We sell servo amplifiers under our own name and have the matching motors made under contract. Builders of packaging and handling machines need a 750 W, 200 V AC servo motor with a holding brake and an incremental encoder. It drives belts and screws, often on vertical axes that must not drop when the power fails.

The motor must bolt to the faces these machines already have and run on our amplifier without tuning for each motor. It has two flying leads, because the amplifier's cables end in fixed plugs: a six-way power plug at 6.35 mm pitch and a six-way shielded signal plug in an IEEE 1394 shell. Our service shops must be able to change the brake or encoder with the rotor left in place.

| Need | Target or limit |
|---|---|
| Volume | 20,000 a year |
| Torque | 2.39 N m at 4.4 A; 7.16 N m peak at 13.4 A |
| Speed | 3000 rpm rated, 5000 rpm top |
| Mounting face | 80 mm square; 70 mm h7 pilot, 3 mm high; four M6 screws on a 90 mm circle |
| Shaft | plain, 16 mm h6, ending 40 mm from the face |
| Shaft load | 392 N radial, 5 mm from the tip, with 147 N thrust either way |
| Bearing life (L10) | 20,000 h at those loads and 3000 rpm |
| Brake | holds 2.39 N m without power; at most 1° lost motion; releases on 24 V ±10% |
| Position | 8192 counts a turn, serial data on one pair, 5 V |
| Body behind the face | 210 mm long, within 80 x 80 mm; one side may carry projections up to 15 mm, leads apart |
| Mass | 5 kg |
| Sealing | IP55, except plugs and shaft opening |
| Surroundings | 0 to 40 °C |
| Pull on either lead | 50 N |

## Design

## What the face and the shaft load settle

The M6 holes lie 31.8 mm from the axis in both directions, so screws and keys must pass along the body's four corners. I relieve the corners to 25.5 mm from the axis, with an 8 mm root radius. A 10 mm socket head clears the root by 0.6 mm. What remains is an 80 mm body with a lug on each side of each relief, and the tie screws go there.

The radial load acts 35 mm ahead of the face. I put the front bearing inside the flange, centred 11.5 mm behind the face, and the rear one 100 mm further back. The front bearing takes 392 x 146.5 / 100 = 574 N, the rear one 182 N. A 6204 and a 6202 fit.

The C45 shaft is weakest at the 15.6 mm grinding undercut. Bending there is 392 N x 30.5 mm = 12 N m, or 32 MPa. Even a notch factor of three leaves it under 100 MPa, against some 250 that C45 endures in rotating bending.

## Where the rear bearing goes

The brake sits behind the stator. The rear bearing could stand behind the brake, at a span near 148 mm, where its load would fall to 123 N. But 182 N is already little for a 6202. The rotor would also then hang across one more housing joint, and taking off the brake would free it. I put the bearing ahead of the brake, in a bracket of its own. Brake and encoder then come off with the rotor still carried.

The length adds up as flange 15, frame 88, bracket 8, brake housing 44.5, gasket 0.4 and cover 33.6: 189.5 mm.

## Winding round a 35 mm bore

A bore of 35.3 mm and a stack of 64 mm need a mean shear of 2 x 2.39 / (π x 0.0353² x 0.064) = 19 kPa at rated torque, which surface magnets give.

A one-piece stator would have to be wound through its slot openings. With 39 turns of 0.95 mm wire on each tooth, neighbouring coils stand only 0.5 to 1.0 mm apart, so no nozzle carrying that wire can pass. I make twelve loose teeth, wind each in the open, and close them to a ring by tongue and groove.

The ring measures 76.1 mm and the frame is bored 76.0 and shrunk over it. Aluminium outgrows steel by 0.07 mm at 100 °C, which leaves 0.03. With the thinnest wall, 1.4 mm, that is about 1 MPa of pressure and, at a friction of 0.15, some 85 N m of grip against 7.16. An H7 bore alone could take that 0.03 mm, so tighter limits for bore and ring are still to be set.

Each phase has 156 turns of about 0.16 m, so 0.62 Ω, and the copper loses 3 x 4.4² x 0.62 = 36 W cold. The teeth carry most of this heat to the frame, and epoxy potting helps at the coils' ends.

## The rotor and its preload

Eight poles are made of sixteen NdFeB magnets in two rows. Twelve teeth and eight poles cog every 15°, so the rows are offset by 7.5°. At 5000 rpm each 6.2 g magnet pulls outward with about 26 N; glue and a 0.25 mm aramid band hold it, the band at 4 MPa of over 1000. The air gap is 0.4 mm, and the shaft load bends the rotor by less than 0.01 mm.

The front bearing locates the rotor between the flange's shoulder and a screwed retainer. The rear one slides, pressed by a wave washer squeezed from 3 to 1.7 mm: 1.3 x 46 N/mm = 60 N. With forward thrust the front bearing sees 207 N axially, so its equivalent load is 0.56 x 574 + 2 x 207 = 735 N. A 12.7 kN bearing then lasts (12,700 / 735)³ = 5160 million turns, or 28,700 h.

## Holding without power

Six springs press an armature on a phenolic disc, and the disc on a fixed plate. Each spring gives about 40 N, 240 N in all. At a lining radius of 24.25 mm and a friction of 0.35, two faces hold 2 x 0.35 x 240 x 0.02425 = 4.1 N m. With the gap worn from 0.12 to 0.26 mm the springs give 228 N. At the lining's lowest friction, 0.3, that still holds 3.3 N m.

The disc floats on a 20 mm square hub. Its 0.08 mm of play allows 0.57°, and the armature's 0.15 mm on its three spacers adds 0.28°. Tolerances and wear may add only 0.02 mm at the hub before 1° is reached.

The worst release is a worn gap, a coil at 120 °C and 21.6 V. Then 1250 turns x 0.207 A = 259 ampere-turns act across two gaps of 0.26 mm, over about 616 and 1330 mm², and pull some 260 N against 228 N. The iron takes part of that margin; how much is still to be worked out.

## Reading the shaft

A glass disc with 2048 lines gives 8192 counts. Its hub slides on the shaft, so the gap to the mask is set to 0.45 mm with a feeler gauge, whatever the lengths of the housing pieces add up to. Thrust, cold start and wobble are estimated to take 0.25 mm of it. The encoder's controller stores the angle between disc and magnets at the final test, so any motor runs on any amplifier.

The controller sits on the rear of the board with an RS-485 line driver beside it. Without these two the counts would never reach the amplifier's one data pair. At 5000 rpm each track gives 2048 x 83.3 = 171,000 periods a second, which the controller's quadrature counter follows. Detector, LED, controller and driver draw 10 + 20 + 15 + 50 = 95 mA at 5 V, and the supply is laid out for 100. With the driver sending half the time, the two chips add 0.075 + 0.125 = 0.2 W. Over the board's 67 cm², at 10 W/m²K, that is 3 K.

## Leads and water

A ferrule is crimped on each jacket. The power lead's is cast in resin inside its cap. The encoder lead's has a flange that is shut in between cover and outlet. The power lead's cores run unbroken to two connectors and an earth screw on the rear of the bracket; the phase connector carries 8.5 A, and 20 A for 5 s.

Three joints have O-rings of 1.5 mm cord in 1.2 mm of room, a 20% squeeze. The cover has a flat gasket. Screws under cap and outlet go into blind holes.

## Processes at 20,000 a year

Flange, bracket, brake housing and cover are die-cast in A380, and their seats are turned. The frame has one section over 88 mm; as a casting with 1° of draft it would lose 1.5 mm a side, so it is extruded in 6063 and bored. A motor needs 1536 tooth laminations, some 31 million a year, which calls for a progressive die. Rotor cores, brake body and hub are pressed from iron powder and sintered. Insulators, encoder holder, cap and outlet are moulded.

Bearings, magnets, wave washer, screws, O-rings, code disc, detector, controller, line driver and plugs are bought.

## Assembly and service

The rotor goes into the flange, and the retainer passes over it from behind. The potted stator follows, then the bracket, and four M4 tie screws pull these together. The lead's cores are plugged in and the brake hub pressed on. The brake is released with 24 V while it slides over the hub. Encoder and cover follow, and the leads' outer plugs go on last.

For service, cover, board and disc come off first, with the LED's two wires unsoldered from the board, then the brake housing with three screws. The encoder must afterwards be gauged and aligned again, and the angle between disc and magnets stored anew.

## Against the brief

| Target | Verdict |
|---|---|
| 20,000 a year | the processes suit it; capacity for laminations, winding and potting is to be worked out |
| Torque | to be tested; estimated hot at 2.6 N m at 4.4 A and 7.3 N m at 13.4 A; if the peak falls short, the stack must grow |
| Speed | to be tested; at an estimated 0.65 N m/A cold, back-EMF at 5000 rpm is about 196 V, so little torque is left there; what is needed there must be asked of the buyer |
| Face and shaft | met: pilot 69.98 mm, 3 high, holes on 90; shaft 15.995 mm, ending at 40 |
| Shaft load | met, 32 MPa nominal, 96 of 250 with the notch |
| Bearing life | met by calculation, 28,700 h against 20,000; the grease's life is to be tested |
| Brake torque, lost motion | torque met by calculation, 3.3 N m worn against 2.39; lost motion 0.85° nominal, not shown with tolerances; limits for both plays are still to be set |
| Brake release | to be tested, thin margin; the springs must be weakened, as 3.3 N m allows |
| Position | 8192 counts met; data on one RS-485 pair to be tested with the amplifier, and the board's temperature with it; 95 mA at 5 V by calculation |
| Body | met, 189.5 mm of 210; the cap stands 12.5 mm proud, of 15 |
| Mass | met, 4.3 kg of 5 |
| IP55, lead pull, 40 °C | to be tested |
| Plugs | met: six ways at 6.35 mm; six in an IEEE 1394 shell |
| Service | met, but the shops need the feeler gauge, the aligning jig and a means to store the angle |

Weak spots:

- There is no room for a 12 mm washer under the M6 heads; their pressure on the cast flange must be worked out.
- The shaft opening has no seal, as the brief allows.
- The encoder board may reach 103 °C beside a connector rated for 105 °C; one for 125 °C must replace it.
- The lining may wear by only 0.14 mm before release becomes uncertain, until weaker springs widen that.
- The polyester slot liners, not the class F wire, limit the winding's temperature; class F film is needed unless a heat sum clears them.

design.py (build123d, millimetres) builds the pieces and their assembly, and ends with product, the parts list, where each made piece names the folder of its shop programs. Its other words: bodies: what moves as one, the first standing still; joins: how the copies of a body hold; joints: a tree, each at 0 in the pose drawn; after: joints that move first; stops: copies that meet at the end of a range; springs: their two ends; cables: drawn only; order: each copy with the way it comes from, and how far; show: about six seconds of the product at work; stands: false if it is held, hung or bolted down; mounted: what a wall, door or bench holds; carries: the load of its use; yearly: how many are made in a year; spec: the ratings, loads, sizes and flows of such a product; drives: what moves each axis; tools: tool points with their payload. Part 1 of 3:

FILE: design.py
"""750 W, 200 V AC servo motor with holding brake and incremental encoder, 80 mm frame.

Round pieces are built along their own z, which becomes the motor's x; their y is up.
Sizes that end in _AT are stations: millimetres behind the mounting face.
"""
import math

from build123d import *


# ---- Housing
SIDE = 80
HALF = SIDE / 2  # also the height of the axis
RELIEF, RELIEF_R, EDGE_R = 25.5, 8, 2  # corner reliefs: wall from the axis, root and edge radius
FRAME_AT, BRACKET_AT, HOUSING_AT, GASKET_AT, BODY_END = 15, 103, 111, 155.5, 189.5
GASKET_T, GASKET_GAP, GASKET_HOLE = 0.5, 0.4, 3.2  # as cut, as squeezed
COVER_AT = GASKET_AT + GASKET_GAP
LUG_R = 42  # screws in the lugs beside the reliefs
TIE_ANGLE, COVER_ANGLE = 30.5, 59.5  # two opposite pinwheels
NOTCH_R = 3.9  # room for a screw head in a lug
STOCK = 0.5  # on cast faces that are machined
LEAD_IN = 0.5
SPIGOT_L, SPIGOT_PLAY = 4, 0.04
CORD, SEAL_DEPTH, SEAL_W = 1.5, 1.2, 2  # O-rings and their grooves
M25_CLEAR, M3_CLEAR, M4_CLEAR, M3_SINK, M4_SINK = 2.8, 3.4, 4.5, 6.8, 9
PITCH = {2.5: 0.45, 3: 0.5, 4: 0.7}

# ---- Front flange: 70 h7 pilot and four M6 on a 90 circle, the standard face of 80 mm servos
FLANGE_T, FLANGE_R = 8, 6
PILOT_D, PILOT_ID, PILOT_H = 70, 65, 3
MOUNT_PCD, MOUNT_D = 90, 7
BOSS_D, BOSS_H, BOSS_R, RECESS_DEPTH = 50, 2.5, 3, 3.5
SHAFT_HOLE = 20.6
RETAINER_PCD, RETAINER_ANGLE = 56, 90
HEAD_SEAT_D, HEAD_SEAT_H = 6, 0.4  # under the retainer's screws
HEAD_SEAT_AT = RECESS_DEPTH - HEAD_SEAT_H
TIE_L, TIE_SEAT_AT, TIE_THREAD, TIE_DRILL = 100, 106.5, 10, 11.5

# ---- Bearings: bore, outside, width, over the inner ring
FRONT_BEARING, FRONT_BEARING_AT = (20, 47, 14, 28.6), 4.5
REAR_BEARING, REAR_BEARING_AT = (15, 35, 11, 21.4), 106
SEAT_PLAY, SEAT_GRIP = 0.01, 0.01  # H7 bores and k5 journals
ABUTMENT_D = 41  # the flange's shoulder reaches in past the corner radius of the 6204's outer ring
WAVE_OD, WAVE_ID, WAVE_T = 34.6, 29, 0.4  # the wave washer's flat blank, so it cannot bind in the bore
WAVE_FREE, WAVE_FITTED = 3, 1.7  # its height as bought, and as the rear seat squeezes it to preload both bearings
WAVE_BITE = 0.25  # of that squeeze, what its crests are drawn into the outer ring and into the seat's floor
RETAINER_AT, RETAINER_T, RETAINER_ID = FRONT_BEARING_AT + FRONT_BEARING[2], 3, 40
FLANGE_END, HUB_FACE = FRAME_AT + SPIGOT_L, RETAINER_AT - 0.15  # the bearing stands proud of its hub, so the retainer clamps it

# ---- Stator: twelve loose teeth, wound one by one and closed to a ring by tongue and groove
TEETH, STATOR_TURN = 12, -25
STATOR_OD, STATOR_ID, SHRINK_FIT = 76, 35.3, 0.1  # 0.07 of it goes at 100 C
JOINT_BORE = 75  # takes the flange's and the bracket's rear spigot; the step up from it is the stack's shoulder
SHEET, SHEETS, STACK_AT = 0.5, 128, 30.5
STACK_L = SHEET * SHEETS
STACK_END = STACK_AT + STACK_L
TOOTH_W, SHOE_BACK, SLOT_GAP, SLOT_FLOOR, SLOT_R = 6, 19, 2.4, 33, 0.4
TONGUE_R, TONGUE_D, TONGUE_PLAY = 36, 1.8, 0.02
PEG_R, PEG_D, PEG_L = 35.5, 2, 2
LINER_T, LINER_PROUD, LINER_LAP = 0.2, 2, 3  # film; beyond each end of the stack; its short flap
COIL_PLAY, COIL_GAPS, COIL_BEND, COIL_HEAD = 0.15, (0.5, 0.25), 0.7, 5.1  # the gaps, at shoe and yoke, leave room for the flaps
SADDLE_T, CHEEK_T = LINER_PROUD + COIL_BEND, 1
INNER_CHEEK, OUTER_CHEEK = (8.8, 5), (12, 8.3)  # width, height
WIRE_D, WIRE_PROUD, START_R, FINISH_R = 0.95, 0.6, 30.7, 20.8
LINK_OD, LINK_ID, LINK_T, LINK_HOLE = 67.4, 37.6, 1, 1.2
LINK_AT = STACK_END + OUTER_CHEEK[1]
PHASE_HOLE, PHASE_ANGLES = 1.5, (10, 20, 40)
PHASES = "WVU"  # tooth by tooth, so that the sequence U, V, W turns the shaft forward: anticlockwise at its end
RESIN_AT, RESIN_END, RESIN_R = 21.8, 104.9, 34.7
RESIN_BOARD_R, RESIN_END_R = 34.55, 34.3  # the resin tapers to the rear, clear of the bracket's cast bore and of the cap's collar

# ---- Rotor
POLES, SKEW = 8, 7.5
CORE_AF, CORE_BORE, CORE_L = 28, 20, STACK_L / 2
MAGNET_W, MAGNET_T, MAGNET_L, CROWN_R = 10.5, 3, 31.5, 9.5
BAND_T = 0.25
RING_OD, RING_BORE, RING_T = 31, 19.96, 3  # tighter than the cores: aluminium loses 0.02 when hot
PRESS = 0.035

# ---- Shaft: 16 h6, 40 from the mounting face
TIP_AT, OUTPUT_D, STEP_AT, NECK_D = -40, 16, -4.5, 19.8
COLLAR_D, SHOULDER_D, SPACER_D, HUB_SEAT_D, TAIL_D, DISC_SEAT_D = 25, 19, 14.8, 12, 10, 8
SHAFT_END, SLIP = 170.5, 0.02
DISC_STEP_AT = 159.4  # clear of the encoder hub, which is slid to a feeler gauge under the mask
ROTOR_TURN = -135  # keyway and flat look toward the open side of the encoder's guard
UNDERCUT_W, UNDERCUT_DEPTH = 1.1, 0.2
CENTRE_D, CENTRE_DRILL, CENTRE_DEPTH = 3, 1.6, 3.5
FRONT_CLIP = dict(t=1.2, lug=4, b=2.6, hole=2, wide=4, groove=19, gap=3.6)  # DIN 471, 20
SHIM_OD, SHIM_T = 28, 0.5  # DIN 988, chosen at assembly to fill the play between circlip and bearing
HUB_CLIP = dict(t=1, lug=3.3, b=1.8, hole=1.7, wide=3.4, groove=11.5, gap=3.3)  # DIN 471, 12
KEY_W, KEY_L, KEY_DEPTH, KEYWAY_TO, KEY_GRIP = 4, 10, 2.5, 7.8, 0.02  # DIN 6885, tight in the hub (P9)
FLAT_DEPTH, FLAT_L = 0.5, 4

# ---- Rear bracket
BRACKET_L = HOUSING_AT - BRACKET_AT
WEB_T, BEARING_WALL, BEARING_HOLE, BRACKET_DRAFT = 3.5, 2.5, 26, 1
WINDOW_W, WINDOW_FROM, WINDOW_TO, WINDOW_ANGLES = 22, 23.5, 32.5, (90, 0)  # for the lead's cores and for the stator's tails
WIRE_SLOT, SLOT_LEAD_IN = (9, 5.6), 0.4
CLAMP_PAD_FLOOR, CLAMP_PAD_AT = 33, 105.3
STUD_R, STUD_ANGLE, EARTH_R, EARTH_ANGLE = 32, 60, 27.5, 38  # the brake housing's screws; the earth screw

# ---- Brake
BRAKE_D, BRAKE_BORE, BRAKE_L, BRAKE_BACK_AT = 70, 20, 19, 153  # the bore clears the hub's circlip
POLE_AT = BRAKE_BACK_AT - BRAKE_L
GROOVE_ID, GROOVE_OD, GROOVE_DEPTH = 35, 52, 14.5
AIR_GAP, ARMATURE_T, LINING_T, PLATE_T = 0.12, 3.8, 4, 3.8  # the spacers are ground to suit each armature and disc
ARMATURE_AT = POLE_AT - AIR_GAP - ARMATURE_T
LINING_AT = ARMATURE_AT - LINING_T
PLATE_AT = LINING_AT - PLATE_T
ARMATURE_ID, PLATE_ID, LINING_OD, LINING_ID, LINING_RELIEF = 21, 35, 54, 43, 0.4
LINING_BOSS_D, LINING_BOSS_L, LINING_LEAD_IN = 32, 3, 0.8
POST_R, GUIDE_ANGLE, GUIDE_D, GUIDE_ID, GUIDE_PLAY = 30.5, 30, 6, 3.2, 0.15
SCALLOP_W, LEAD_NOTCH_W, LEAD_NOTCH_R = 5.6, 6, 33
SPRINGS, SPRING_OD, SPRING_WIRE, SPRING_COILS, SPRING_FREE = 6, 5, 0.9, 7, 13
POCKET_D, POCKET_DEPTH = 5.4, 10
SPRING_L = POCKET_DEPTH + AIR_GAP
GUIDE_THREAD, GUIDE_DRILL, GUIDE_EDGE = 6, 7.5, 0.3
BACK_R, BACK_THREAD, BACK_DRILL = 13.75, 7.5, 9.5
BOBBIN_L, BOBBIN_WALL, BOBBIN_PLAY = 14, 1, 0.3
HUB_AT, HUB_L, HUB_AF, HUB_R, HUB_SQUARE_L, HUB_NOSE, HUB_PLAY = 122, 10.5, 20, 2, 6.5, 19.5, 0.08  # the square ends 1.6 short of the armature
HUB_RAMP = 0.8  # the square's corners are sloped back, to lead the disc on

# ---- Encoder
DECK_AT, DECK_D, DECK_PILOT_D, DECK_PILOT_H, DECK_HOLE = 157.5, 72.6, 38, 1.5, 12
LIP_SEAL_D, LIP_SEAL_W, LIP_SEAL_GRIP = 17, 3, 0.1  # keeps the lining's dust from the optics
HOLDER_OD, HOLDER_T, PILLAR_R, PILLAR_D, PILLAR_ANGLE = 55, 2, 29.5, 6, 30
GUARD_T, GUARD_ARC = 1.6, 240  # a wall from the first pillar to the last keeps the cores off the disc
TRACK_R, LED_AT, ARCH_W, ARCH_T = 22.5, 161.4, 5.5, 1.5
DISC_HUB_AT, DISC_HUB_D, DISC_FLANGE_D, DISC_FLANGE_T, DISC_PILOT_H, SET_SCREW_AT = 160, 16, 24, 1.5, 2, 163.2
DISC_OD, DISC_ID, DISC_T, DISC_PLAY = 50, 14, 1, 0.2  # the play lets the disc be centred by its tracks
MASK_SIDE, MASK_T, DETECTOR_SIDE, DETECTOR_T = 6, 0.5, 7.6, 2.3
BOARD_AT, BOARD_D, BOARD_TOP, BOARD_T, BOARD_HOLE = 172, 67, 27.5, 1.6, 3.2  # the holes let the board shift 0.35 each way
JIG_R, JIG_ANGLES, JIG_HOLE = 28, (210, 330), 2  # by which the aligning jig moves the board
OPTIC_GAP = 0.45  # disc to mask: full thrust, a cold start and wobble take 0.25 of it, heat adds 0.13
DISC_AT = BOARD_AT - DETECTOR_T - MASK_T - OPTIC_GAP - DISC_T
SOCKET_Y, SOCKET_PITCH, SOCKET_WAYS, SOCKET_HOLE = 11, 2, 5, 0.75
LED_PAD_X, LED_PAD_PITCH, LED_PAD_HOLE = 30, 2.54, 0.8
CONTROLLER_SIDE, CONTROLLER_SPOT, DRIVER_SIDE, DRIVER_SPOT, CHIP_T = 7, (-16, 0), 3, (-12, 12), 0.9  # on the board's rear, beside the lead's cores

# ---- Cover, lead outlets and labels
COVER_L, COVER_INSET, COVER_DRAFT, COVER_END_T = BODY_END - COVER_AT, 0.3, 0.6, 3
COVER_SEAT = 25  # the screws' notches start here
COVER_STOCK = 0.8  # on the rim that seals; it carries the gate and is faced off
CAP_AT, CAP_FRONT, CAP_REAR, CAP_W, CAP_WALL = 107, 18, 9, 22, 1.6  # the cap's screws; its length ahead of them and behind
CAP_H, CAP_SIDE_H, CAP_REAR_H, CAP_TOP_W, CAP_LEAD_Z = 12.5, 9.5, 6, 11, 5.8
CAP_SCREW_Y, OUTLET_SCREW_Y, HEAD_ROOM = 7.5, 9, 6.2
LIMITER_D, LIMITER_ID, LIMITER_L, LIMITER_GRIP = 4.5, 3.2, 6, 0.05  # brass sleeves that take the cap's screws
OUTLET_AT, OUTLET_L, OUTLET_W, OUTLET_H, OUTLET_SEAT = 163, 13, 24, 7.5, 5
LEAD_SEAL_T, LEAD_SEAL_GAP, SEAT_FOOT_D = 1.5, 1.2, 5.4  # under the outlet: as moulded, as its feet let it be squeezed
COLLAR_L, COLLAR_WALL, COLLAR_GRIP = 5.5, 0.8, 0.2
CLAMP_THREAD, CLAMP_DRILL = 4.7, 5.5  # blind, so no water follows the screws
FERRULE_AT, FERRULE_L, FERRULE_AF, JACKET_END = 93, 5, 8.2, 99  # crimped on the power lead
STOP_D, STOP_L, STOP_FLANGE_D, STOP_FLANGE_T, STOP_SEAT_D = 7, 5, 9.5, 0.6, 10  # crimped on the encoder lead
POWER_D, ENCODER_D, CORE_D, BRAKE_LEAD_D, SIGNAL_D = 7, 6, 1.9, 1.2, 1
POWER_BUSH_D, ENCODER_BUSH_D, ENCODER_BUSH_H, OUTLET_HOLE, LEAD_HOLE = 9, 10, 3, 7, 7.2
LABEL_T, LABEL_R, RATING_LABEL, RATING_LABEL_AT, CODE_LABEL, CODE_LABEL_AT = 0.1, 1, (20, 34), 55, (15, 20), 173.5

# ---- Plugs
PLUG_PITCH, PLUG_BODY, SILO_D, SILO_L = 6.35, (20.5, 15.5, 15), 5.9, 12  # six-way Universal Mate-N-Lok
HOOD, SHELL = (17, 8, 15), (11.5, 5.5, 10)  # six-way, IEEE 1394 shell
BOOT_L, HOOD_TAPER_L = 8, 5
SLEEVE_L, SLEEVE_NECK_L, BUNDLE_D = 10, 6.5, 5.8
# In-line connectors behind the bracket's web: ways, their pitch, and the mated length, width and thickness
PHASE_LINK, PHASE_LINK_R, PHASE_LINK_ANGLE = dict(ways=3, pitch=3, long=24, wide=9.8, thick=4.4), 25, 240
BRAKE_LINK, BRAKE_LINK_R, BRAKE_LINK_ANGLE = dict(ways=2, pitch=2.5, long=16, wide=6.2, thick=4.4), 28.6, 138
LINK_WALL, LINK_MOUTH, WIRE_IN = 0.5, 2.1, 3

BOTTOM = (Align.CENTER, Align.CENTER, Align.MIN)
TOP = (Align.CENTER, Align.CENTER, Align.MAX)


def polar(radius, angle):
    return radius * math.cos(math.radians(angle)), radius * math.sin(math.radians(angle))


def around(radius, count, first=0):
    return [polar(radius, first + 360 * k / count) for k in range(count)]


TIES, COVER_SCREWS = around(LUG_R, 4, TIE_ANGLE), around(LUG_R, 4, COVER_ANGLE)
MOUNTS, STUDS = around(MOUNT_PCD / 2, 4, 45), around(STUD_R, 3, STUD_ANGLE)
RETAINER_SCREWS = around(RETAINER_PCD / 2, 3, RETAINER_ANGLE)
GUIDES, POCKETS = around(POST_R, 3, GUIDE_ANGLE), around(POST_R, SPRINGS, GUIDE_ANGLE + 15)
BACK_SCREWS, PILLARS = around(BACK_R, 3, 90), around(PILLAR_R, 3, PILLAR_ANGLE)
EARTH, JIG_HOLES = polar(EARTH_R, EARTH_ANGLE), [polar(JIG_R, angle) for angle in JIG_ANGLES]
TOOTH_ANGLES = [360 * k / TEETH for k in range(TEETH)]
HALF_PITCH = 180 / TEETH
PLUG_WAYS = [(x * PLUG_PITCH, y * PLUG_PITCH / 2) for y in (-1, 1) for x in (1, 0, -1)]


def outline(points, plane=Plane.XY):
    """A closed figure; a third number rounds that corner."""
    with BuildSketch(plane) as figure:
        with BuildLine():
            Polyline([p[:2] for p in points], close=True)
        make_face()
        for x, y, radius in (p for p in points if len(p) == 3):
            fillet(figure.vertices().sort_by_distance((x, y, 0))[0], radius)
    return figure.sketch


def section(points):
    """Half of a round piece, as (radius, z)."""
    return outline(points, Plane.XZ)


def quarter_turns(points):
    turned = []
    for _ in range(4):
        turned += points
        points = [(-p[1], p[0], *p[2:]) for p in points]
    return turned


def body_corners(inset=0):
    """The square with relieved corners that all sections of the housing share."""
    half, wall = HALF - inset, RELIEF - inset
    return quarter_turns([(half, wall, EDGE_R), (wall, wall, RELIEF_R), (wall, half, EDGE_R)])


def head_notches(angle, z):
    """Four notches for screw heads, each open to a side and to a relief."""
    x, y = polar(LUG_R, angle)
    corner = [(x - NOTCH_R, y - NOTCH_R, NOTCH_R - 0.2), (x + 9, y - NOTCH_R), (x + 9, y + 9), (x - NOTCH_R, y + 9)]
    corners = quarter_turns(corner)
    return [outline(corners[k:k + 4], Plane.XY.offset(z)).face() for k in range(0, 16, 4)]


def blind_thread(d, thread, drill):
    """A tapped hole from z = 0 downward, with its drill's point."""
    core = (d - PITCH[d]) / 2
    with BuildPart() as hole:
        revolve(section([(0, 0), (d / 2, 0), (d / 2, -thread), (core, -thread), (core, -drill), (0, -drill - 0.6 * core)]), Axis.Z)
    return hole.part


def spigot(bore, root, way):
    """A spigot with its O-ring groove, from the joint face at z = root to its end."""
    r, land = (bore - SPIGOT_PLAY) / 2, (SPIGOT_L - SEAL_W) / 2
    floor = bore / 2 - SEAL_DEPTH
    steps = [(r, 0), (r, land), (floor, land), (floor, land + SEAL_W), (r, land + SEAL_W), (r, SPIGOT_L - LEAD_IN), (r - LEAD_IN, SPIGOT_L)]
    return [(radius, root + way * z) for radius, z in steps]


def clamp_holes(aside, top, z):
    """The two blind M3 for a cap or outlet, in a top face at that height."""
    return [Location((x, top, z), (-90, 0, 0)) * blind_thread(3, CLAMP_THREAD, CLAMP_DRILL) for x in (-aside, aside)]


def bracket_side(station):
    return HALF - (station - BRACKET_AT + STOCK) * math.tan(math.radians(BRACKET_DRAFT))


def cover_side(station):
    return HALF - COVER_INSET - (station - COVER_AT) * math.tan(math.radians(COVER_DRAFT))


CLEAR_R = 60  # beyond every corner of the housing


# ================================================================ Housing
def flange_casting():
    rear, end, hub = FRAME_AT + STOCK, FLANGE_END + STOCK, HUB_FACE + STOCK
    pilot, seat, ring = PILOT_D / 2 + STOCK, FRONT_BEARING[1] / 2 - STOCK, JOINT_BORE / 2 + STOCK
    floor = RECESS_DEPTH + 3
    with BuildPart() as flange:
        with BuildSketch(Plane.XY.offset(FLANGE_T)):
            RectangleRounded(SIDE, SIDE, FLANGE_R)
        extrude(amount=-FLANGE_T - STOCK, taper=1.2)
        extrude(outline(body_corners(), Plane.XY.offset(FLANGE_T)), rear - FLANGE_T, taper=1.2)
        Cylinder(35.2, 2 * end, mode=Mode.SUBTRACT)
        # pilot, recess and boss in front; bearing hub and spigot behind
        revolve(section([
            (0, -BOSS_H), (BOSS_D / 2 - 0.3, -BOSS_H, BOSS_R), (BOSS_D / 2, RECESS_DEPTH, 0.8), (PILOT_ID / 2 - 0.4, RECESS_DEPTH, 0.8),
            (PILOT_ID / 2, -PILOT_H - STOCK), (pilot - 0.1, -PILOT_H - STOCK), (pilot, -STOCK), (ring, -STOCK), (ring, rear), (ring - 0.1, end),
            (34.9, end), (34.3, floor, 1), (27.4, floor, 1.5), (26.8, hub), (seat + 0.2, hub), (seat - 0.3, FRONT_BEARING_AT + STOCK),
            (ABUTMENT_D / 2, FRONT_BEARING_AT + STOCK), (ABUTMENT_D / 2 - 0.2, 1, 1), (0, 1)]), Axis.Z)
        with Locations(*[(x, y, RECESS_DEPTH) for x, y in RETAINER_SCREWS]):  # seats that lift the screws' heads off the boss's fillet
            Cone(HEAD_SEAT_D / 2, HEAD_SEAT_D / 2 + 0.1, HEAD_SEAT_H, align=TOP)
        with BuildSketch(Plane.XY.offset(floor - 1)):  # bosses for the retainer's screws
            with PolarLocations(RETAINER_PCD / 2 + 2, 3, RETAINER_ANGLE):
                RectangleRounded(11, 7.6, 2.5)
        extrude(amount=hub - floor + 1, taper=2)
        with BuildSketch(Plane.XY.offset(floor - 1)):  # ribs
            with PolarLocations(30.5, 3, RETAINER_ANGLE + 60):
                Rectangle(9, 3.2)
        extrude(amount=10, taper=2.5)
        with Locations(*[(x, y, -STOCK) for x, y in MOUNTS]):
            Cone(MOUNT_D / 2 - 0.8, MOUNT_D / 2 - 0.3, FLANGE_T + STOCK, align=BOTTOM, mode=Mode.SUBTRACT)
        with Locations(*[(x, y, rear) for x, y in COVER_SCREWS]):  # the idle lugs are cored
            Cone(1.6, 2.2, 12, align=TOP, mode=Mode.SUBTRACT)
        with Locations(*[(x, y, rear) for x, y in TIES]):  # leads for the drill
            Cone(1.25, 1.6, TIE_DRILL, align=TOP, mode=Mode.SUBTRACT)
    return flange.part


FLANGE_FACE = [(PILOT_D / 2 - LEAD_IN, -PILOT_H), (PILOT_D / 2 - 0.01, -PILOT_H + LEAD_IN), (PILOT_D / 2 - 0.01, 0)]
FLANGE_SEAT = (FRONT_BEARING[1] + SEAT_PLAY) / 2
FLANGE_BORE = [(35.3, FLANGE_END), (35.3, HUB_FACE), (FLANGE_SEAT + LEAD_IN, HUB_FACE), (FLANGE_SEAT, HUB_FACE - LEAD_IN), (FLANGE_SEAT, FRONT_BEARING_AT)]


def make_front_flange():
    with BuildPart() as flange:
        add(flange_casting())
        revolve(section([(30, -9), (30, -PILOT_H), *FLANGE_FACE, (CLEAR_R, 0), (CLEAR_R, -9)]), Axis.Z, mode=Mode.SUBTRACT)
        revolve(section([(CLEAR_R, 30), (CLEAR_R, FRAME_AT), *spigot(JOINT_BORE, FRAME_AT, 1), *FLANGE_BORE, (0, FRONT_BEARING_AT), (0, 30)]), Axis.Z, mode=Mode.SUBTRACT)
        Hole(SHAFT_HOLE / 2)
        with Locations(*MOUNTS):
            Hole(MOUNT_D / 2)
        with Locations(*RETAINER_SCREWS):
            Hole(M3_CLEAR / 2)
        with Locations(*[(x, y, FRAME_AT) for x, y in TIES]):
            add(blind_thread(4, TIE_THREAD, TIE_DRILL), mode=Mode.SUBTRACT)
    return flange.part


FRAME_L = BRACKET_AT - FRAME_AT
SHOULDER, FRAME_RELIEF, FRAME_RELIEF_L = STACK_AT - FRAME_AT, 0.3, 1.2  # the relief lets the stack seat squarely
FRAME_BORE = [(STATOR_OD / 2 + LEAD_IN, FRAME_L), (STATOR_OD / 2, FRAME_L - LEAD_IN), (STATOR_OD / 2, SHOULDER + FRAME_RELIEF_L),
              (STATOR_OD / 2 + FRAME_RELIEF, SHOULDER + FRAME_RELIEF), (STATOR_OD / 2 + FRAME_RELIEF, SHOULDER),
              (JOINT_BORE / 2, SHOULDER), (JOINT_BORE / 2, LEAD_IN), (JOINT_BORE / 2 + LEAD_IN, 0)]


def make_stator_frame():
    with BuildPart() as frame:
        extrude(outline(body_corners()), FRAME_L)
        with Locations(*TIES):  # extruded with the section
            Hole(M4_CLEAR / 2)
        revolve(section([(0, FRAME_L), *FRAME_BORE, (0, 0)]), Axis.Z, mode=Mode.SUBTRACT)
    return frame.part


SEAT_FROM = REAR_BEARING_AT - BRACKET_AT
SEAT_TO = SEAT_FROM + REAR_BEARING[2] + WAVE_FITTED
BRACKET_BORE = [((REAR_BEARING[1] + SEAT_PLAY) / 2 + LEAD_IN, SEAT_FROM), ((REAR_BEARING[1] + SEAT_PLAY) / 2, SEAT_FROM + LEAD_IN),
                ((REAR_BEARING[1] + SEAT_PLAY) / 2, SEAT_TO)]
BRACKET_END = BRACKET_L + SPIGOT_L


def bracket_casting():
    front, end, web = -SPIGOT_L - STOCK, BRACKET_END + STOCK, BRACKET_L - WEB_T
    front_ring, ring = STATOR_OD / 2 + STOCK, JOINT_BORE / 2 + STOCK - 0.1
    seat, back = REAR_BEARING[1] / 2 - STOCK, SEAT_TO + BEARING_WALL
    with BuildPart() as bracket:
        extrude(outline(body_corners(), Plane.XY.offset(-STOCK)), BRACKET_L + 2 * STOCK, taper=BRACKET_DRAFT)
        extrude(head_notches(TIE_ANGLE, TIE_SEAT_AT - BRACKET_AT), 6, dir=(0, 0, 1), taper=-1.5, mode=Mode.SUBTRACT)
        Cylinder(36, 2 * end, mode=Mode.SUBTRACT)
        # two spigots, web and bearing hub
        revolve(section([
            (0, SEAT_TO - STOCK), (seat - 0.3, SEAT_TO - STOCK), (seat + 0.2, SEAT_FROM - STOCK), (21, SEAT_FROM - STOCK), (21.2, web, 1),
            (RESIN_R, web, 1.5), (RESIN_R + 0.5, front), (front_ring - 0.1, front), (front_ring, -STOCK), (ring, -STOCK), (ring, BRACKET_L + STOCK), (ring - 0.1, end),
            (34.6, end), (34.3, BRACKET_L, 1), (21.2, BRACKET_L, 1.5), (20.8, back, 1.5), (0, back)]), Axis.Z)
        with BuildSketch(Plane.XY.offset(BRACKET_L - 1)):  # bosses for the brake housing and the earth lug
            with Locations(*STUDS):
                Circle(4.2)
            with Locations(EARTH):
                Circle(3.6)
        extrude(amount=end - BRACKET_L + 1, taper=3)
        with BuildSketch(Plane.XY.offset(web + 0.5)):  # a pad under the cap's screws
            with Locations((0, CLAMP_PAD_FLOOR + 2)):
                RectangleRounded(CAP_W, 4, 1)
        extrude(amount=CLAMP_PAD_AT - BRACKET_AT - web - 0.5, taper=3)
        with BuildSketch() as window:
            Circle(WINDOW_TO)
            Rectangle(2 * WINDOW_TO, WINDOW_W, mode=Mode.INTERSECT)
            split(bisect_by=Plane.YZ.offset(WINDOW_FROM))
            fillet(window.vertices(), 1.5)
        for angle in WINDOW_ANGLES:
            extrude(Location((0, 0, web), (0, 0, angle)) * window.sketch, WEB_T, taper=-3, mode=Mode.SUBTRACT)
        with Locations(*[(x, y, -STOCK) for x, y in COVER_SCREWS]):  # the idle lugs are cored
            Cone(2.2, 1.8, 6, align=BOTTOM, mode=Mode.SUBTRACT)
    return bracket.part


def make_rear_bracket():
    z = CAP_AT - BRACKET_AT
    with BuildPart() as bracket:
        add(bracket_casting())
        revolve(section([(CLEAR_R, -9), (CLEAR_R, 0), *spigot(STATOR_OD, 0, -1), (22, -SPIGOT_L), (22, SEAT_FROM), *BRACKET_BORE, (0, SEAT_TO), (0, -9)]), Axis.Z, mode=Mode.SUBTRACT)
        revolve(section([(CLEAR_R, 20), (CLEAR_R, BRACKET_L), *spigot(JOINT_BORE, BRACKET_L, 1), (23, BRACKET_END), (23, 20)]), Axis.Z, mode=Mode.SUBTRACT)
        Hole(BEARING_HOLE / 2)
        with Locations(*TIES):
            Hole(M4_CLEAR / 2)
        with Locations(*STUDS):
            Hole(2)
        with Locations(EARTH):
            Hole(1.5)
        with BuildSketch(Plane.XZ.offset(-HALF)):  # under the cap: the wires' slot and two M3
            with Locations((0, z)):
                SlotOverall(*WIRE_SLOT)
        extrude(amount=9, mode=Mode.SUBTRACT)
        with BuildSketch(Plane.XZ.offset(-HALF)):
            with Locations((0, z)):
                SlotOverall(*(size + 2 * SLOT_LEAD_IN for size in WIRE_SLOT))
        extrude(amount=2 * SLOT_LEAD_IN, taper=45, mode=Mode.SUBTRACT)
        add(clamp_holes(CAP_SCREW_Y, HALF, z), mode=Mode.SUBTRACT)
    return bracket.part


HOUSING_L = GASKET_AT - HOUSING_AT
HOUSING_FLOOR, DECK = BRAKE_BACK_AT - HOUSING_AT, DECK_AT - HOUSING_AT
BRAKE_SEAT_L, HOUSING_DRAFT = 2.5, 0.6
COVER_THREAD, COVER_DRILL = 6, 8
HOUSING_MOUTH = [(JOINT_BORE / 2 + LEAD_IN, 0), (JOINT_BORE / 2, LEAD_IN), (JOINT_BORE / 2, SPIGOT_L + STOCK)]
HOUSING_SEAT = [(BRAKE_D / 2 + 0.1 + LEAD_IN, HOUSING_FLOOR - BRAKE_SEAT_L), (BRAKE_D / 2 + 0.1, HOUSING_FLOOR - BRAKE_SEAT_L + LEAD_IN), (BRAKE_D / 2 + 0.1, HOUSING_FLOOR)]
LIP_SEAT = [(LIP_SEAL_D / 2 + LEAD_IN, HOUSING_FLOOR), (LIP_SEAL_D / 2, HOUSING_FLOOR + LEAD_IN), (LIP_SEAL_D / 2, HOUSING_FLOOR + LIP_SEAL_W + LEAD_IN)]
HOUSING_BACK = [(DECK_PILOT_D / 2 - LEAD_IN, DECK + DECK_PILOT_H), (DECK_PILOT_D / 2, DECK + DECK_PILOT_H - LEAD_IN), (DECK_PILOT_D / 2, DECK),
                (DECK_D / 2 - LEAD_IN, DECK), (DECK_D / 2, DECK - LEAD_IN), (DECK_D / 2, HOUSING_L)]


def housing_casting():
    rear, deck, top, step = HOUSING_L + STOCK, DECK + STOCK, DECK + DECK_PILOT_H + STOCK, HOUSING_FLOOR - BRAKE_SEAT_L
    with BuildPart() as housing:
        extrude(outline(body_corners(), Plane.XY.offset(-STOCK)), rear + STOCK, taper=HOUSING_DRAFT)
        # the encoder's deck and pilot, and the brake's room
        revolve(section([(0, rear), (DECK_D / 2 + STOCK, rear), (DECK_D / 2 + 0.4, deck), (DECK_PILOT_D / 2 + STOCK, deck), (DECK_PILOT_D / 2 + 0.4, top), (0, top)]), Axis.Z)
        revolve(section([(0, -STOCK), (37.1, -STOCK), (36.1, step, 0.4), (34.7, step), (34.5, HOUSING_FLOOR - STOCK), (0, HOUSING_FLOOR - STOCK)]), Axis.Z, mode=Mode.SUBTRACT)
        with Locations(*[(x, y, -STOCK) for x, y in TIES + COVER_SCREWS]):  # cored lugs
            Cone(2.4, 1.8, 14, align=BOTTOM, mode=Mode.SUBTRACT)
        with Locations(*[(x, y, rear) for x, y in TIES]):
            Cone(1.6, 2.1, 12, align=TOP, mode=Mode.SUBTRACT)
    return housing.part


def make_brake_housing():
    with BuildPart() as housing:
        add(housing_casting())
        revolve(section([(CLEAR_R, -9), (CLEAR_R, 0), *HOUSING_MOUTH, (30, HOUSING_MOUTH[-1][1]), (30, HOUSING_SEAT[0][1]), *HOUSING_SEAT, *LIP_SEAT, (0, LIP_SEAT[-1][1]), (0, -9)]), Axis.Z, mode=Mode.SUBTRACT)
        revolve(section([(0, 60), (0, DECK + DECK_PILOT_H), *HOUSING_BACK, (CLEAR_R, HOUSING_L), (CLEAR_R, 60)]), Axis.Z, mode=Mode.SUBTRACT)
        with Locations((0, 0, DECK + DECK_PILOT_H)):
            Hole(DECK_HOLE / 2, 9)
            with Locations(*BACK_SCREWS):
                CounterSinkHole(M4_CLEAR / 2, M4_SINK / 2, 9, 90)
            with Locations(*STUDS):
                Hole(M4_CLEAR / 2, 9)
            with Locations(*PILLARS):
                Hole(1.25, 9)
        with Locations(*[(x, y, HOUSING_L) for x, y in COVER_SCREWS]):
            add(blind_thread(3, COVER_THREAD, COVER_DRILL), mode=Mode.SUBTRACT)
    return housing.part


COVER_MOUTH = DECK_D / 2 + 0.25


def cover_casting():
    depth = COVER_L - COVER_END_T
    with BuildPart() as cover:
        extrude(outline(body_corners(COVER_INSET)), COVER_L, taper=COVER_DRAFT)
        fillet(cover.faces().sort_by(Axis.Z)[-1].edges(), 0.8)
        extrude(head_notches(COVER_ANGLE, COVER_SEAT), 10, dir=(0, 0, 1), taper=-1.5, mode=Mode.SUBTRACT)
        revolve(section([(0, 0), (COVER_MOUTH, 0), (COVER_MOUTH - 0.9, depth, 2), (0, depth)]), Axis.Z, mode=Mode.SUBTRACT)
        with BuildSketch(Plane.XY.offset(depth + 0.5)):  # ribs that take the outlet's screws
            with Locations((-OUTLET_SCREW_Y, 35), (OUTLET_SCREW_Y, 35)):
                RectangleRounded(7, 7.6, 2)
        extrude(amount=2 - depth, taper=1)
        with Locations(*TIES):  # cored lugs
            Cone(2.2, 1.6, 12, align=BOTTOM, mode=Mode.SUBTRACT)
        extrude(cover.faces().sort_by(Axis.Z)[0], COVER_STOCK, taper=-2)
    return cover.part


def make_encoder_cover():
    z = OUTLET_AT - COVER_AT
    with BuildPart() as cover:
        add(cover_casting())
        split(bisect_by=Plane.XY)  # the gasket's face
        with Locations(*COVER_SCREWS):
            Hole(M3_CLEAR / 2)
        with BuildSketch(Plane.XZ.offset(-HALF)):  # under the outlet: the lead's hole and two M3
            with Locations((0, z)):
                Circle(LEAD_HOLE / 2)
        extrude(amount=9, mode=Mode.SUBTRACT)
        with BuildSketch(Plane.XZ.offset(STOP_FLANGE_T - cover_side(OUTLET_AT))):  # seat for the lead's stop
            with Locations((0, z)):
                Circle(STOP_SEAT_D / 2)
        extrude(amount=-2 * STOP_FLANGE_T, mode=Mode.SUBTRACT)
        add(clamp_holes(OUTLET_SCREW_Y, HALF - COVER_INSET, z), mode=Mode.SUBTRACT)
    return cover.part


def make_cover_gasket():
    with BuildPart() as gasket:
        extrude(outline(body_corners(COVER_INSET)), GASKET_T)
        Hole(DECK_D / 2)
        with Locations(*COVER_SCREWS):
            Hole(GASKET_HOLE / 2)
    return gasket.part


RETAINER_CORNERS = [(*polar(r, RETAINER_ANGLE + 120 * k + a), radius) for k in range(3)
                    for r, a, radius in ((33, -8.5, 3.5), (33, 8.5, 3.5), (29.5, 38, 20), (29.5, 82, 20))]


def make_bearing_retainer():
    with BuildPart() as retainer:
        extrude(outline(RETAINER_CORNERS), RETAINER_T)
        Hole(RETAINER_ID / 2)
        with Locations(*RETAINER_SCREWS):
            Hole(1.5)
    return retainer.part


# ================================================================ Stator
def by_slot(along, across):
    """A point of the tooth that lies along x, measured along the middle of the next slot and across toward the tooth."""
    c, s = polar(1, HALF_PITCH)
    return along * c + across * s, along * s - across * c


def slot_middle(x, gap=0):
    """The y at which a line runs that far short of the slot's middle."""
    c, s = polar(1, HALF_PITCH)
    return (x * s - gap) / c


def coil_side(x, films=0):
    """The y of the coil's free side, or of the face of so many films on it."""
    y0, y1 = (slot_middle(end, gap) for end, gap in zip((SHOE_BACK, SLOT_FLOOR), COIL_GAPS))
    slope = (y1 - y0) / (SLOT_FLOOR - SHOE_BACK)
    return y0 + slope * (x - SHOE_BACK) + films * LINER_T * math.hypot(1, slope)


SHOE_TIP = (SHOE_BACK - polar(SLOT_GAP / 2, HALF_PITCH)[1]) / polar(1, HALF_PITCH)[0]
TOOTH_SIDE = [by_slot(STATOR_ID / 2 - 1, SLOT_GAP / 2), by_slot(SHOE_TIP, SLOT_GAP / 2), (SHOE_BACK, TOOTH_W / 2, SLOT_R), (SLOT_FLOOR, TOOTH_W / 2, SLOT_R),
              (SLOT_FLOOR, slot_middle(SLOT_FLOOR)), by_slot(HALF, 0)]


def make_lamination():
    """One sheet of one tooth, with its twelfth of the yoke."""
    with BuildPart() as lamination:
        with BuildSketch():
            add(outline([(x, -y, *r) for x, y, *r in TOOTH_SIDE] + TOOTH_SIDE[::-1]))
            Circle((STATOR_OD + SHRINK_FIT) / 2, mode=Mode.INTERSECT)
            Circle(STATOR_ID / 2, mode=Mode.SUBTRACT)
            with Locations(polar(TONGUE_R, HALF_PITCH)):
                Circle(TONGUE_D / 2)
            with Locations(polar(TONGUE_R, -HALF_PITCH)):
                Circle((TONGUE_D + TONGUE_PLAY) / 2, mode=Mode.SUBTRACT)
            with Locations((PEG_R, 0)):
                Circle(PEG_D / 2, mode=Mode.SUBTRACT)
        extrude(amount=SHEET)
    return lamination.part


LINER_L, LAP_PLAY = STACK_L + 2 * LINER_PROUD, 0.1


def liner_line(films):
    """The liner's inner (0) or outer (1) face: short flap, shoe, tooth, yoke, long flap."""
    shoe, yoke, flank = SHOE_BACK + (1 - films) * LINER_T, SLOT_FLOOR - (1 - films) * LINER_T, TOOTH_W / 2 + (1 - films) * LINER_T
    ends = SHOE_BACK + polar((1 - films) * LINER_T, HALF_PITCH)[1]  # cut square
    short, long, over = ends + LINER_LAP, ends + 2 * SLOT_R, films + 1 + LAP_PLAY
    folds = [(shoe, coil_side(shoe, over)), (shoe, flank), (yoke, flank), (yoke, coil_side(yoke, films))]
    return [(short, coil_side(short, over)), *[(x, y, SLOT_R - (1 - films) * LINER_T) for x, y in folds], (long, coil_side(long, films))]


def make_slot_liner():
    """It wraps one side of one coil. The flaps are closed over each other after winding, and part the phases."""
    with BuildPart() as liner:
        extrude(outline(liner_line(1) + liner_line(0)[::-1]), LINER_L / 2, both=True)
    return liner.part


FOOT_W, FOOT_T, FOOT_TO = 5, 1.2, PEG_R + 1.5
CHEEKS = [(SHOE_BACK - CHEEK_T / 2, *INNER_CHEEK), (SLOT_FLOOR + CHEEK_T / 2, *OUTER_CHEEK)]


def make_tooth_insulator():
    """The liners' ends overlap its saddle and both cheeks."""
    with BuildPart() as insulator:
        with BuildSketch(Plane.YZ.offset(CHEEKS[0][0])) as saddle:
            Trapezoid(TOOTH_W, SADDLE_T, 89, align=(Align.CENTER, Align.MIN))
            fillet(saddle.vertices().group_by(Axis.Y)[-1], COIL_BEND - LINER_T)
        extrude(amount=CHEEKS[1][0] - CHEEKS[0][0])
        for x, width, height in CHEEKS:
            with BuildSketch():
                with Locations((x, 0)):
                    Rectangle(CHEEK_T, width)
            extrude(amount=height, taper=0.6)
        with Locations((CHEEKS[1][0], 0)):
            Box(FOOT_TO - CHEEKS[1][0], FOOT_W, FOOT_T, align=(Align.MIN, Align.CENTER, Align.MIN))
        with Locations((PEG_R, 0)):
            Cylinder(PEG_D / 2 - 0.08, PEG_L, align=TOP)  # locates only; the winding holds the insulator
        chamfer(insulator.faces().sort_by(Axis.Z)[0].edges(), 0.3)
    return insulator.part


LINED_W, COIL_ENDS = TOOTH_W + 2 * LINER_T, (SHOE_BACK + LINER_T + COIL_PLAY, SLOT_FLOOR - LINER_T - COIL_PLAY)


def coil_body():
    """The winding of one tooth, without the tooth's hole: five layers, of 13, 11, 8, 5 and 2 turns."""
    with BuildPart() as body:
        for x in COIL_ENDS:
            head = min(coil_side(x) - LINED_W / 2, COIL_HEAD)
            with BuildSketch(Plane.YZ.offset(x)):
                with Locations((0, STACK_L / 2)):
                    RectangleRounded(2 * coil_side(x), STACK_L + 2 * (SADDLE_T + head), COIL_BEND + head)
        loft(ruled=True)
        with Locations((START_R, 0, STACK_L + SADDLE_T + 1), (FINISH_R, 0, STACK_L + SADDLE_T + 1)):  # the two ends of the wire
            Cylinder(WIRE_D / 2, OUTER_CHEEK[1] + LINK_T + WIRE_PROUD - SADDLE_T - 1, align=BOTTOM)
    return body.part


def make_coil():
    with BuildPart() as coil:
        add(coil_body())
        with BuildSketch(Plane.YZ):
            with Locations((0, STACK_L / 2)):
                RectangleRounded(LINED_W, STACK_L + 2 * SADDLE_T, COIL_BEND)
        extrude(amount=STATOR_OD / 2, mode=Mode.SUBTRACT)
    return coil.part


def make_potting():
    """Resin, cast in vacuum round both end windings and over the connection board, joined through the slots' openings."""
    bore, front, rear = STATOR_ID / 2 + 0.1, RESIN_AT - STACK_AT, RESIN_END - STACK_AT
    shoulder, board = BRACKET_AT - SPIGOT_L - STOCK - STACK_AT, LINK_AT - STACK_AT
    with BuildPart() as wound:
        add(coil_body())
        for x, width, height in CHEEKS:
            with Locations((x, 0, STACK_L / 2)):
                Box(CHEEK_T, width, STACK_L + 2 * height)
        with Locations((SLOT_FLOOR, 0, STACK_L / 2)):
            Box(FOOT_TO - SLOT_FLOOR, FOOT_W, STACK_L + 2 * FOOT_T, align=(Align.MIN, Align.CENTER, Align.CENTER))
        with Locations((SHOE_BACK, 0, STACK_L / 2)):
            Box(SLOT_FLOOR - SHOE_BACK, LINED_W, STACK_L + 2 * SADDLE_T, align=(Align.MIN, Align.CENTER, Align.CENTER))
    with BuildPart() as potting:
        revolve(section([(bore, 0), (bore, front), (JOINT_BORE / 2, front), (JOINT_BORE / 2, 0)]), Axis.Z)
        revolve(section([(bore, STACK_L), (STATOR_OD / 2, STACK_L), (STATOR_OD / 2, shoulder), (RESIN_R, shoulder),
                         (RESIN_BOARD_R, board), (RESIN_END_R, rear), (bore, rear)]), Axis.Z)
        with BuildSketch(Plane.XY.offset(-LINER_PROUD)):  # the resin also soaks between the turns and the liners
            RegularPolygon(SLOT_FLOOR, TEETH, major_radius=False, rotation=HALF_PITCH)
            RegularPolygon(SHOE_BACK, TEETH, major_radius=False, rotation=HALF_PITCH, mode=Mode.SUBTRACT)
        extrude(amount=LINER_L, mode=Mode.SUBTRACT)
        with PolarLocations(bore + 0.1, TEETH, HALF_PITCH):
            Box(SHOE_TIP - bore - 0.1, SLOT_GAP, STACK_L, align=(Align.MIN, Align.CENTER, Align.MIN))
        with PolarLocations(0, TEETH):
            add(wound.part, mode=Mode.SUBTRACT)
        revolve(section([(LINK_ID / 2, board), (LINK_OD / 2, board), (LINK_OD / 2, board + LINK_T), (LINK_ID / 2, board + LINK_T)]), Axis.Z, mode=Mode.SUBTRACT)
        with Locations(*[(*polar(START_R, angle), rear) for angle in PHASE_ANGLES]):  # round the tails
            Hole(CORE_D / 2, rear - board - LINK_T)
    return potting.part


def make_connection_board():
    with BuildPart() as board:
        with BuildSketch():
            Circle(LINK_OD / 2)
            Circle(LINK_ID / 2, mode=Mode.SUBTRACT)
            with Locations(*around(START_R, TEETH), *around(FINISH_R, TEETH)):
                Circle(LINK_HOLE / 2, mode=Mode.SUBTRACT)
            with Locations(*[polar(START_R, a) for a in PHASE_ANGLES]):
                Circle(PHASE_HOLE / 2, mode=Mode.SUBTRACT)
        extrude(amount=LINK_T)
    return board.part


# ================================================================ Rotor
RING_AT = STACK_AT - RING_T
FRONT_CLIP_AT, HUB_CLIP_AT = FRONT_BEARING_AT - SHIM_T - FRONT_CLIP["t"], HUB_AT + HUB_L
KEY_AT, KEY_FLOOR, FLAT_FLOOR = HUB_AT + HUB_L / 2, HUB_SEAT_D / 2 - KEY_DEPTH, DISC_SEAT_D / 2 - FLAT_DEPTH
COLLAR_AT = FRONT_BEARING_AT + FRONT_BEARING[2]
CORE_SEAT_END, TAIL_AT = STACK_END + RING_T + 1, HUB_CLIP_AT + 3
# The shaft's steps: diameter, from, to, ground
SHAFT_FRONT = [(OUTPUT_D - 0.005, TIP_AT, STEP_AT, True), (NECK_D, STEP_AT, FRONT_BEARING_AT, False),
               (FRONT_BEARING[0] + SEAT_GRIP, FRONT_BEARING_AT, COLLAR_AT, True), (COLLAR_D, COLLAR_AT, RING_AT, False)]
SHAFT_REAR = [(CORE_BORE + PRESS, RING_AT, CORE_SEAT_END, True), (SHOULDER_D, CORE_SEAT_END, REAR_BEARING_AT, False),
              (REAR_BEARING[0] + SEAT_GRIP, REAR_BEARING_AT, REAR_BEARING_AT + REAR_BEARING[2], True),
              (SPACER_D, REAR_BEARING_AT + REAR_BEARING[2], HUB_AT, False), (HUB_SEAT_D + SEAT_GRIP, HUB_AT, TAIL_AT, True),
              (TAIL_D, TAIL_AT, DISC_STEP_AT, True), (DISC_SEAT_D - SLIP, DISC_STEP_AT, SHAFT_END, True)]
SHAFT_CHAMFER = 0.4
# Grooves: diameter, from, width. Two take circlips, the others are the grinding wheel's run-outs
FRONT_GROOVES = [(OUTPUT_D - 2 * UNDERCUT_DEPTH, STEP_AT - UNDERCUT_W, UNDERCUT_W), (FRONT_CLIP["groove"], FRONT_CLIP_AT, FRONT_CLIP["t"] + 0.1),
                 (FRONT_BEARING[0] - 2 * UNDERCUT_DEPTH, COLLAR_AT - UNDERCUT_W, UNDERCUT_W)]
REAR_GROOVES = [(CORE_BORE - 2 * UNDERCUT_DEPTH, RING_AT, UNDERCUT_W), (REAR_BEARING[0] - 2 * UNDERCUT_DEPTH, REAR_BEARING_AT, UNDERCUT_W),
                (HUB_CLIP["groove"], HUB_CLIP_AT, HUB_CLIP["t"] + 0.1), (TAIL_D - 2 * UNDERCUT_DEPTH, TAIL_AT, UNDERCUT_W),
                (DISC_SEAT_D - 2 * UNDERCUT_DEPTH, DISC_STEP_AT, UNDERCUT_W)]


def shaft_steps(steps, way, stock=0):
    """The outline from one end inward, each step with a chamfer; stock is what the ground steps carry before grinding."""
    points, before = [], 0
    for d, *ends, ground in steps:
        start, end = ends[::way]
        r = d / 2 + stock * ground
        if d - before > 3 * SHAFT_CHAMFER:
            points.append((d / 2 - SHAFT_CHAMFER, start))
        points += [(r, start + way * (r - points[-1][0])), (r, end)]
        before = d
    return points

def centre_hole(at, way):
    cone = (CENTRE_D - CENTRE_DRILL) / 2 / math.tan(math.radians(30))
    return [(0, at + way * (CENTRE_DEPTH + 0.3 * CENTRE_DRILL)), (CENTRE_DRILL / 2, at + way * CENTRE_DEPTH), (CENTRE_DRILL / 2, at + way * cone), (CENTRE_D / 2, at)]


def make_shaft():
    with BuildPart() as shaft:
        revolve(section([*centre_hole(TIP_AT, 1), *shaft_steps(SHAFT_FRONT, 1), *shaft_steps(SHAFT_REAR[::-1], -1)[::-1], *centre_hole(SHAFT_END, -1)[::-1]]), Axis.Z)
        for d, z, width in FRONT_GROOVES + REAR_GROOVES:
            revolve(section([(d / 2, z), (COLLAR_D, z), (COLLAR_D, z + width), (d / 2, z + width)]), Axis.Z, mode=Mode.SUBTRACT)
        with BuildSketch(Plane.XZ.offset(-KEY_FLOOR)):
            with Locations((0, KEY_AT)):
                SlotOverall(KEY_L, KEY_W, rotation=90)
        extrude(amount=-KEY_W, mode=Mode.SUBTRACT)
        with Locations((0, FLAT_FLOOR, SET_SCREW_AT)):  # for the encoder hub's set screw
            Box(DISC_SEAT_D, 2, FLAT_L, align=(Align.CENTER, Align.MIN, Align.CENTER), mode=Mode.SUBTRACT)
    return shaft.part


def make_rotor_core():
    with BuildPart() as core:
        with BuildSketch():
            RegularPolygon(CORE_AF / 2, POLES, major_radius=False, rotation=180 / POLES)
        extrude(amount=CORE_L)
        revolve(section([(0, 0), (CORE_BORE / 2 + LEAD_IN, 0), (CORE_BORE / 2, LEAD_IN), (CORE_BORE / 2, CORE_L), (0, CORE_L)]), Axis.Z, mode=Mode.SUBTRACT)
    return core.part


CROWN_CENTRE = CORE_AF / 2 + MAGNET_T - CROWN_R


def make_magnet():
    foot, side = CORE_AF / 2, MAGNET_W / 2
    edge = CROWN_CENTRE + math.sqrt(CROWN_R**2 - side**2)
    with BuildPart() as magnet:
        with BuildSketch():
            with BuildLine():
                Polyline((edge, side), (foot, side), (foot, -side), (edge, -side))
                ThreePointArc((edge, -side), (foot + MAGNET_T, 0), (edge, side))
            make_face()
        extrude(amount=MAGNET_L)
    return magnet.part


def make_magnet_band():  # drawn taut over the crowns
    def taut(radius):
        return outline([(x, y, radius) for x, y in around(CROWN_CENTRE + radius / polar(1, 180 / POLES)[0], POLES)])
    with BuildPart() as band:
        extrude(taut(CROWN_R + BAND_T), MAGNET_L)
        extrude(taut(CROWN_R), MAGNET_L, mode=Mode.SUBTRACT)
    return band.part


def make_balance_ring():
    with BuildPart() as ring:
        Cylinder(RING_OD / 2, RING_T, align=BOTTOM)
        Hole(RING_BORE / 2)
        chamfer(ring.faces().sort_by(Axis.Z)[0].edges(), SHAFT_CHAMFER)
    return ring.part


# ================================================================ Brake
def brake_notches(guides):
    """Notches in the rim, as (radius, angle, width): for the housing's screws, the leads and the spacers."""
    notches = [(STUD_R, STUD_ANGLE + 120 * k, SCALLOP_W) for k in range(3)] + [(LEAD_NOTCH_R, 90, LEAD_NOTCH_W)]
    return notches + [(POST_R, GUIDE_ANGLE + 120 * k, GUIDE_D + GUIDE_PLAY) for k in range(3) if guides]


def brake_face(bore, notches):
    with BuildSketch() as face:
        Circle(BRAKE_D / 2)
        Circle(bore / 2, mode=Mode.SUBTRACT)
        for radius, angle, width in notches:
            with PolarLocations(radius + 5, 1, angle):
                SlotCenterToCenter(10, width, mode=Mode.SUBTRACT)
    return face.sketch


def coil_room():
    """The coil's groove and the slot by which its leads leave."""
    with BuildSketch() as room:
        Circle(GROOVE_OD / 2)
        Rectangle(LEAD_NOTCH_W, BRAKE_D / 2, align=(Align.CENTER, Align.MIN))
        Circle(GROOVE_ID / 2, mode=Mode.SUBTRACT)
    return room.sketch


def brake_body_compact(extra=0):
    with BuildPart() as body:
        extrude(brake_face(BRAKE_BORE, brake_notches(False)).moved(Location((0, 0, -extra))), BRAKE_L + extra)
        extrude(coil_room(), GROOVE_DEPTH, both=True, mode=Mode.SUBTRACT)
    return body.part


def make_brake_body():
    with BuildPart() as body:
        add(brake_body_compact())
        with Locations(*POCKETS):
            Cylinder(POCKET_D / 2, POCKET_DEPTH, align=BOTTOM, mode=Mode.SUBTRACT)
        with Locations(*GUIDES):
            add(blind_thread(3, GUIDE_THREAD, GUIDE_DRILL), rotation=(180, 0, 0), mode=Mode.SUBTRACT)
        with Locations(*[(x, y, BRAKE_L) for x, y in BACK_SCREWS]):
            add(blind_thread(4, BACK_THREAD, BACK_DRILL), mode=Mode.SUBTRACT)
    return body.part


BOBBIN_IN, BOBBIN_OUT = GROOVE_ID / 2 + BOBBIN_PLAY / 2, GROOVE_OD / 2 - BOBBIN_PLAY
BOBBIN_CORE = BOBBIN_IN + BOBBIN_WALL + 0.1
WINDING = [(BOBBIN_CORE, BOBBIN_WALL + 0.15), (BOBBIN_OUT, BOBBIN_WALL), (BOBBIN_OUT, BOBBIN_L - BOBBIN_WALL), (BOBBIN_CORE, BOBBIN_L - BOBBIN_WALL - 0.15)]


def make_brake_bobbin():
    with BuildPart() as bobbin:
        revolve(section([(BOBBIN_IN, 0), (BOBBIN_OUT, 0), WINDING[1], WINDING[0], WINDING[3], WINDING[2], (BOBBIN_OUT, BOBBIN_L), (BOBBIN_IN + 0.2, BOBBIN_L)]), Axis.Z)
    return bobbin.part


def make_brake_coil():
    with BuildPart() as coil:
        revolve(section(WINDING), Axis.Z)
        Cylinder(BOBBIN_OUT - 0.3, BOBBIN_L, align=BOTTOM, mode=Mode.INTERSECT)
    return coil.part


def make_brake_spring():
    with BuildPart() as spring:
        Cylinder(SPRING_OD / 2, SPRING_L, align=BOTTOM)
        Hole(SPRING_OD / 2 - SPRING_WIRE)
    return spring.part


def make_armature():
    with BuildPart() as armature:
        extrude(brake_face(ARMATURE_ID, brake_notches(True)), ARMATURE_T)
    return armature.part


def make_fixed_plate():
    with BuildPart() as plate:
        extrude(brake_face(PLATE_ID, brake_notches(False)), PLATE_T)
        with Locations(*[Location((x, y, 0), (180, 0, 0)) for x, y in GUIDES]):
            CounterSinkHole(M3_CLEAR / 2, M3_SINK / 2, counter_sink_angle=90)
    return plate.part


def make_friction_disc(stock=0):
    """A boss reaches forward into the fixed plate. stock: what the pressed blank carries on both linings and round the square."""
    rim, inner, web, boss = LINING_OD / 2, LINING_ID / 2, LINING_RELIEF, LINING_BOSS_D / 2
    front, rear, side, corner = -stock, LINING_T + stock, HUB_AF + HUB_PLAY, HUB_R - 0.5
    with BuildPart() as disc:
        revolve(section([(0, -LINING_BOSS_L), (boss - 0.2, -LINING_BOSS_L), (boss, web, 0.6), (inner - web, web), (inner + stock, front), (rim, front), (rim - 0.1, rear),
                         (inner + stock, rear), (inner - web, LINING_T - web), (0, LINING_T - web)]), Axis.Z)
        with BuildSketch():
            RectangleRounded(side - 2 * stock, side - 2 * stock, corner - stock)
        extrude(amount=LINING_T, both=True, mode=Mode.SUBTRACT)
        with BuildSketch(Plane.XY.offset(-LINING_BOSS_L)):
            RectangleRounded(side + 2 * LINING_LEAD_IN, side + 2 * LINING_LEAD_IN, corner + LINING_LEAD_IN)
        extrude(amount=1.5 * LINING_LEAD_IN, taper=45, mode=Mode.SUBTRACT)
    return disc.part


GUIDE_L = POLE_AT - LINING_AT


def make_guide_spacer():
    with BuildPart() as spacer:
        Cylinder(GUIDE_D / 2, GUIDE_L, align=BOTTOM)
        chamfer(spacer.faces().sort_by(Axis.Z)[-1].edges(), GUIDE_EDGE)
        Hole(GUIDE_ID / 2)
    return spacer.part


def hub_bore(d=HUB_SEAT_D):
    with BuildSketch() as bore:
        Circle(d / 2)
        Rectangle(KEY_W - KEY_GRIP, KEYWAY_TO, align=(Align.CENTER, Align.MIN))
    return bore.sketch


def hub_ramp():
    """What lies behind the square: flat beside the nose, then sloping to the corners."""
    flat, corner = HUB_AF / 2 + 0.5, math.sqrt(2) * (HUB_AF / 2 - HUB_R) + HUB_R
    with BuildPart() as room:
        revolve(section([(0, HUB_SQUARE_L), (flat, HUB_SQUARE_L), (corner - 0.3, HUB_SQUARE_L - HUB_RAMP), (HUB_AF, HUB_SQUARE_L - HUB_RAMP), (HUB_AF, HUB_L), (0, HUB_L)]), Axis.Z)
    return room.part


def make_brake_hub(bore=HUB_SEAT_D):
    with BuildPart() as hub:
        with BuildSketch():
            RectangleRounded(HUB_AF, HUB_AF, HUB_R)
        extrude(amount=HUB_SQUARE_L)
        add(hub_ramp(), mode=Mode.SUBTRACT)
        Cylinder(HUB_NOSE / 2, HUB_L, align=BOTTOM)
        chamfer(hub.faces().sort_by(Axis.Z)[-1].edges(), 0.3)
        extrude(hub_bore(bore), HUB_L, mode=Mode.SUBTRACT)
    return hub.part


# ================================================================ Encoder
PILLAR_H, ARCH_H = BOARD_AT - DECK_AT, LED_AT + 1 - DECK_AT
LED_D, PILLAR_FOOT = 3, PILLAR_D + 1


def arch_room():
    with BuildPart() as room:
        with BuildSketch():
            with Locations((TRACK_R, 0)):
                Rectangle(14, ARCH_W)
        extrude(amount=ARCH_H, taper=1)
    return room.part
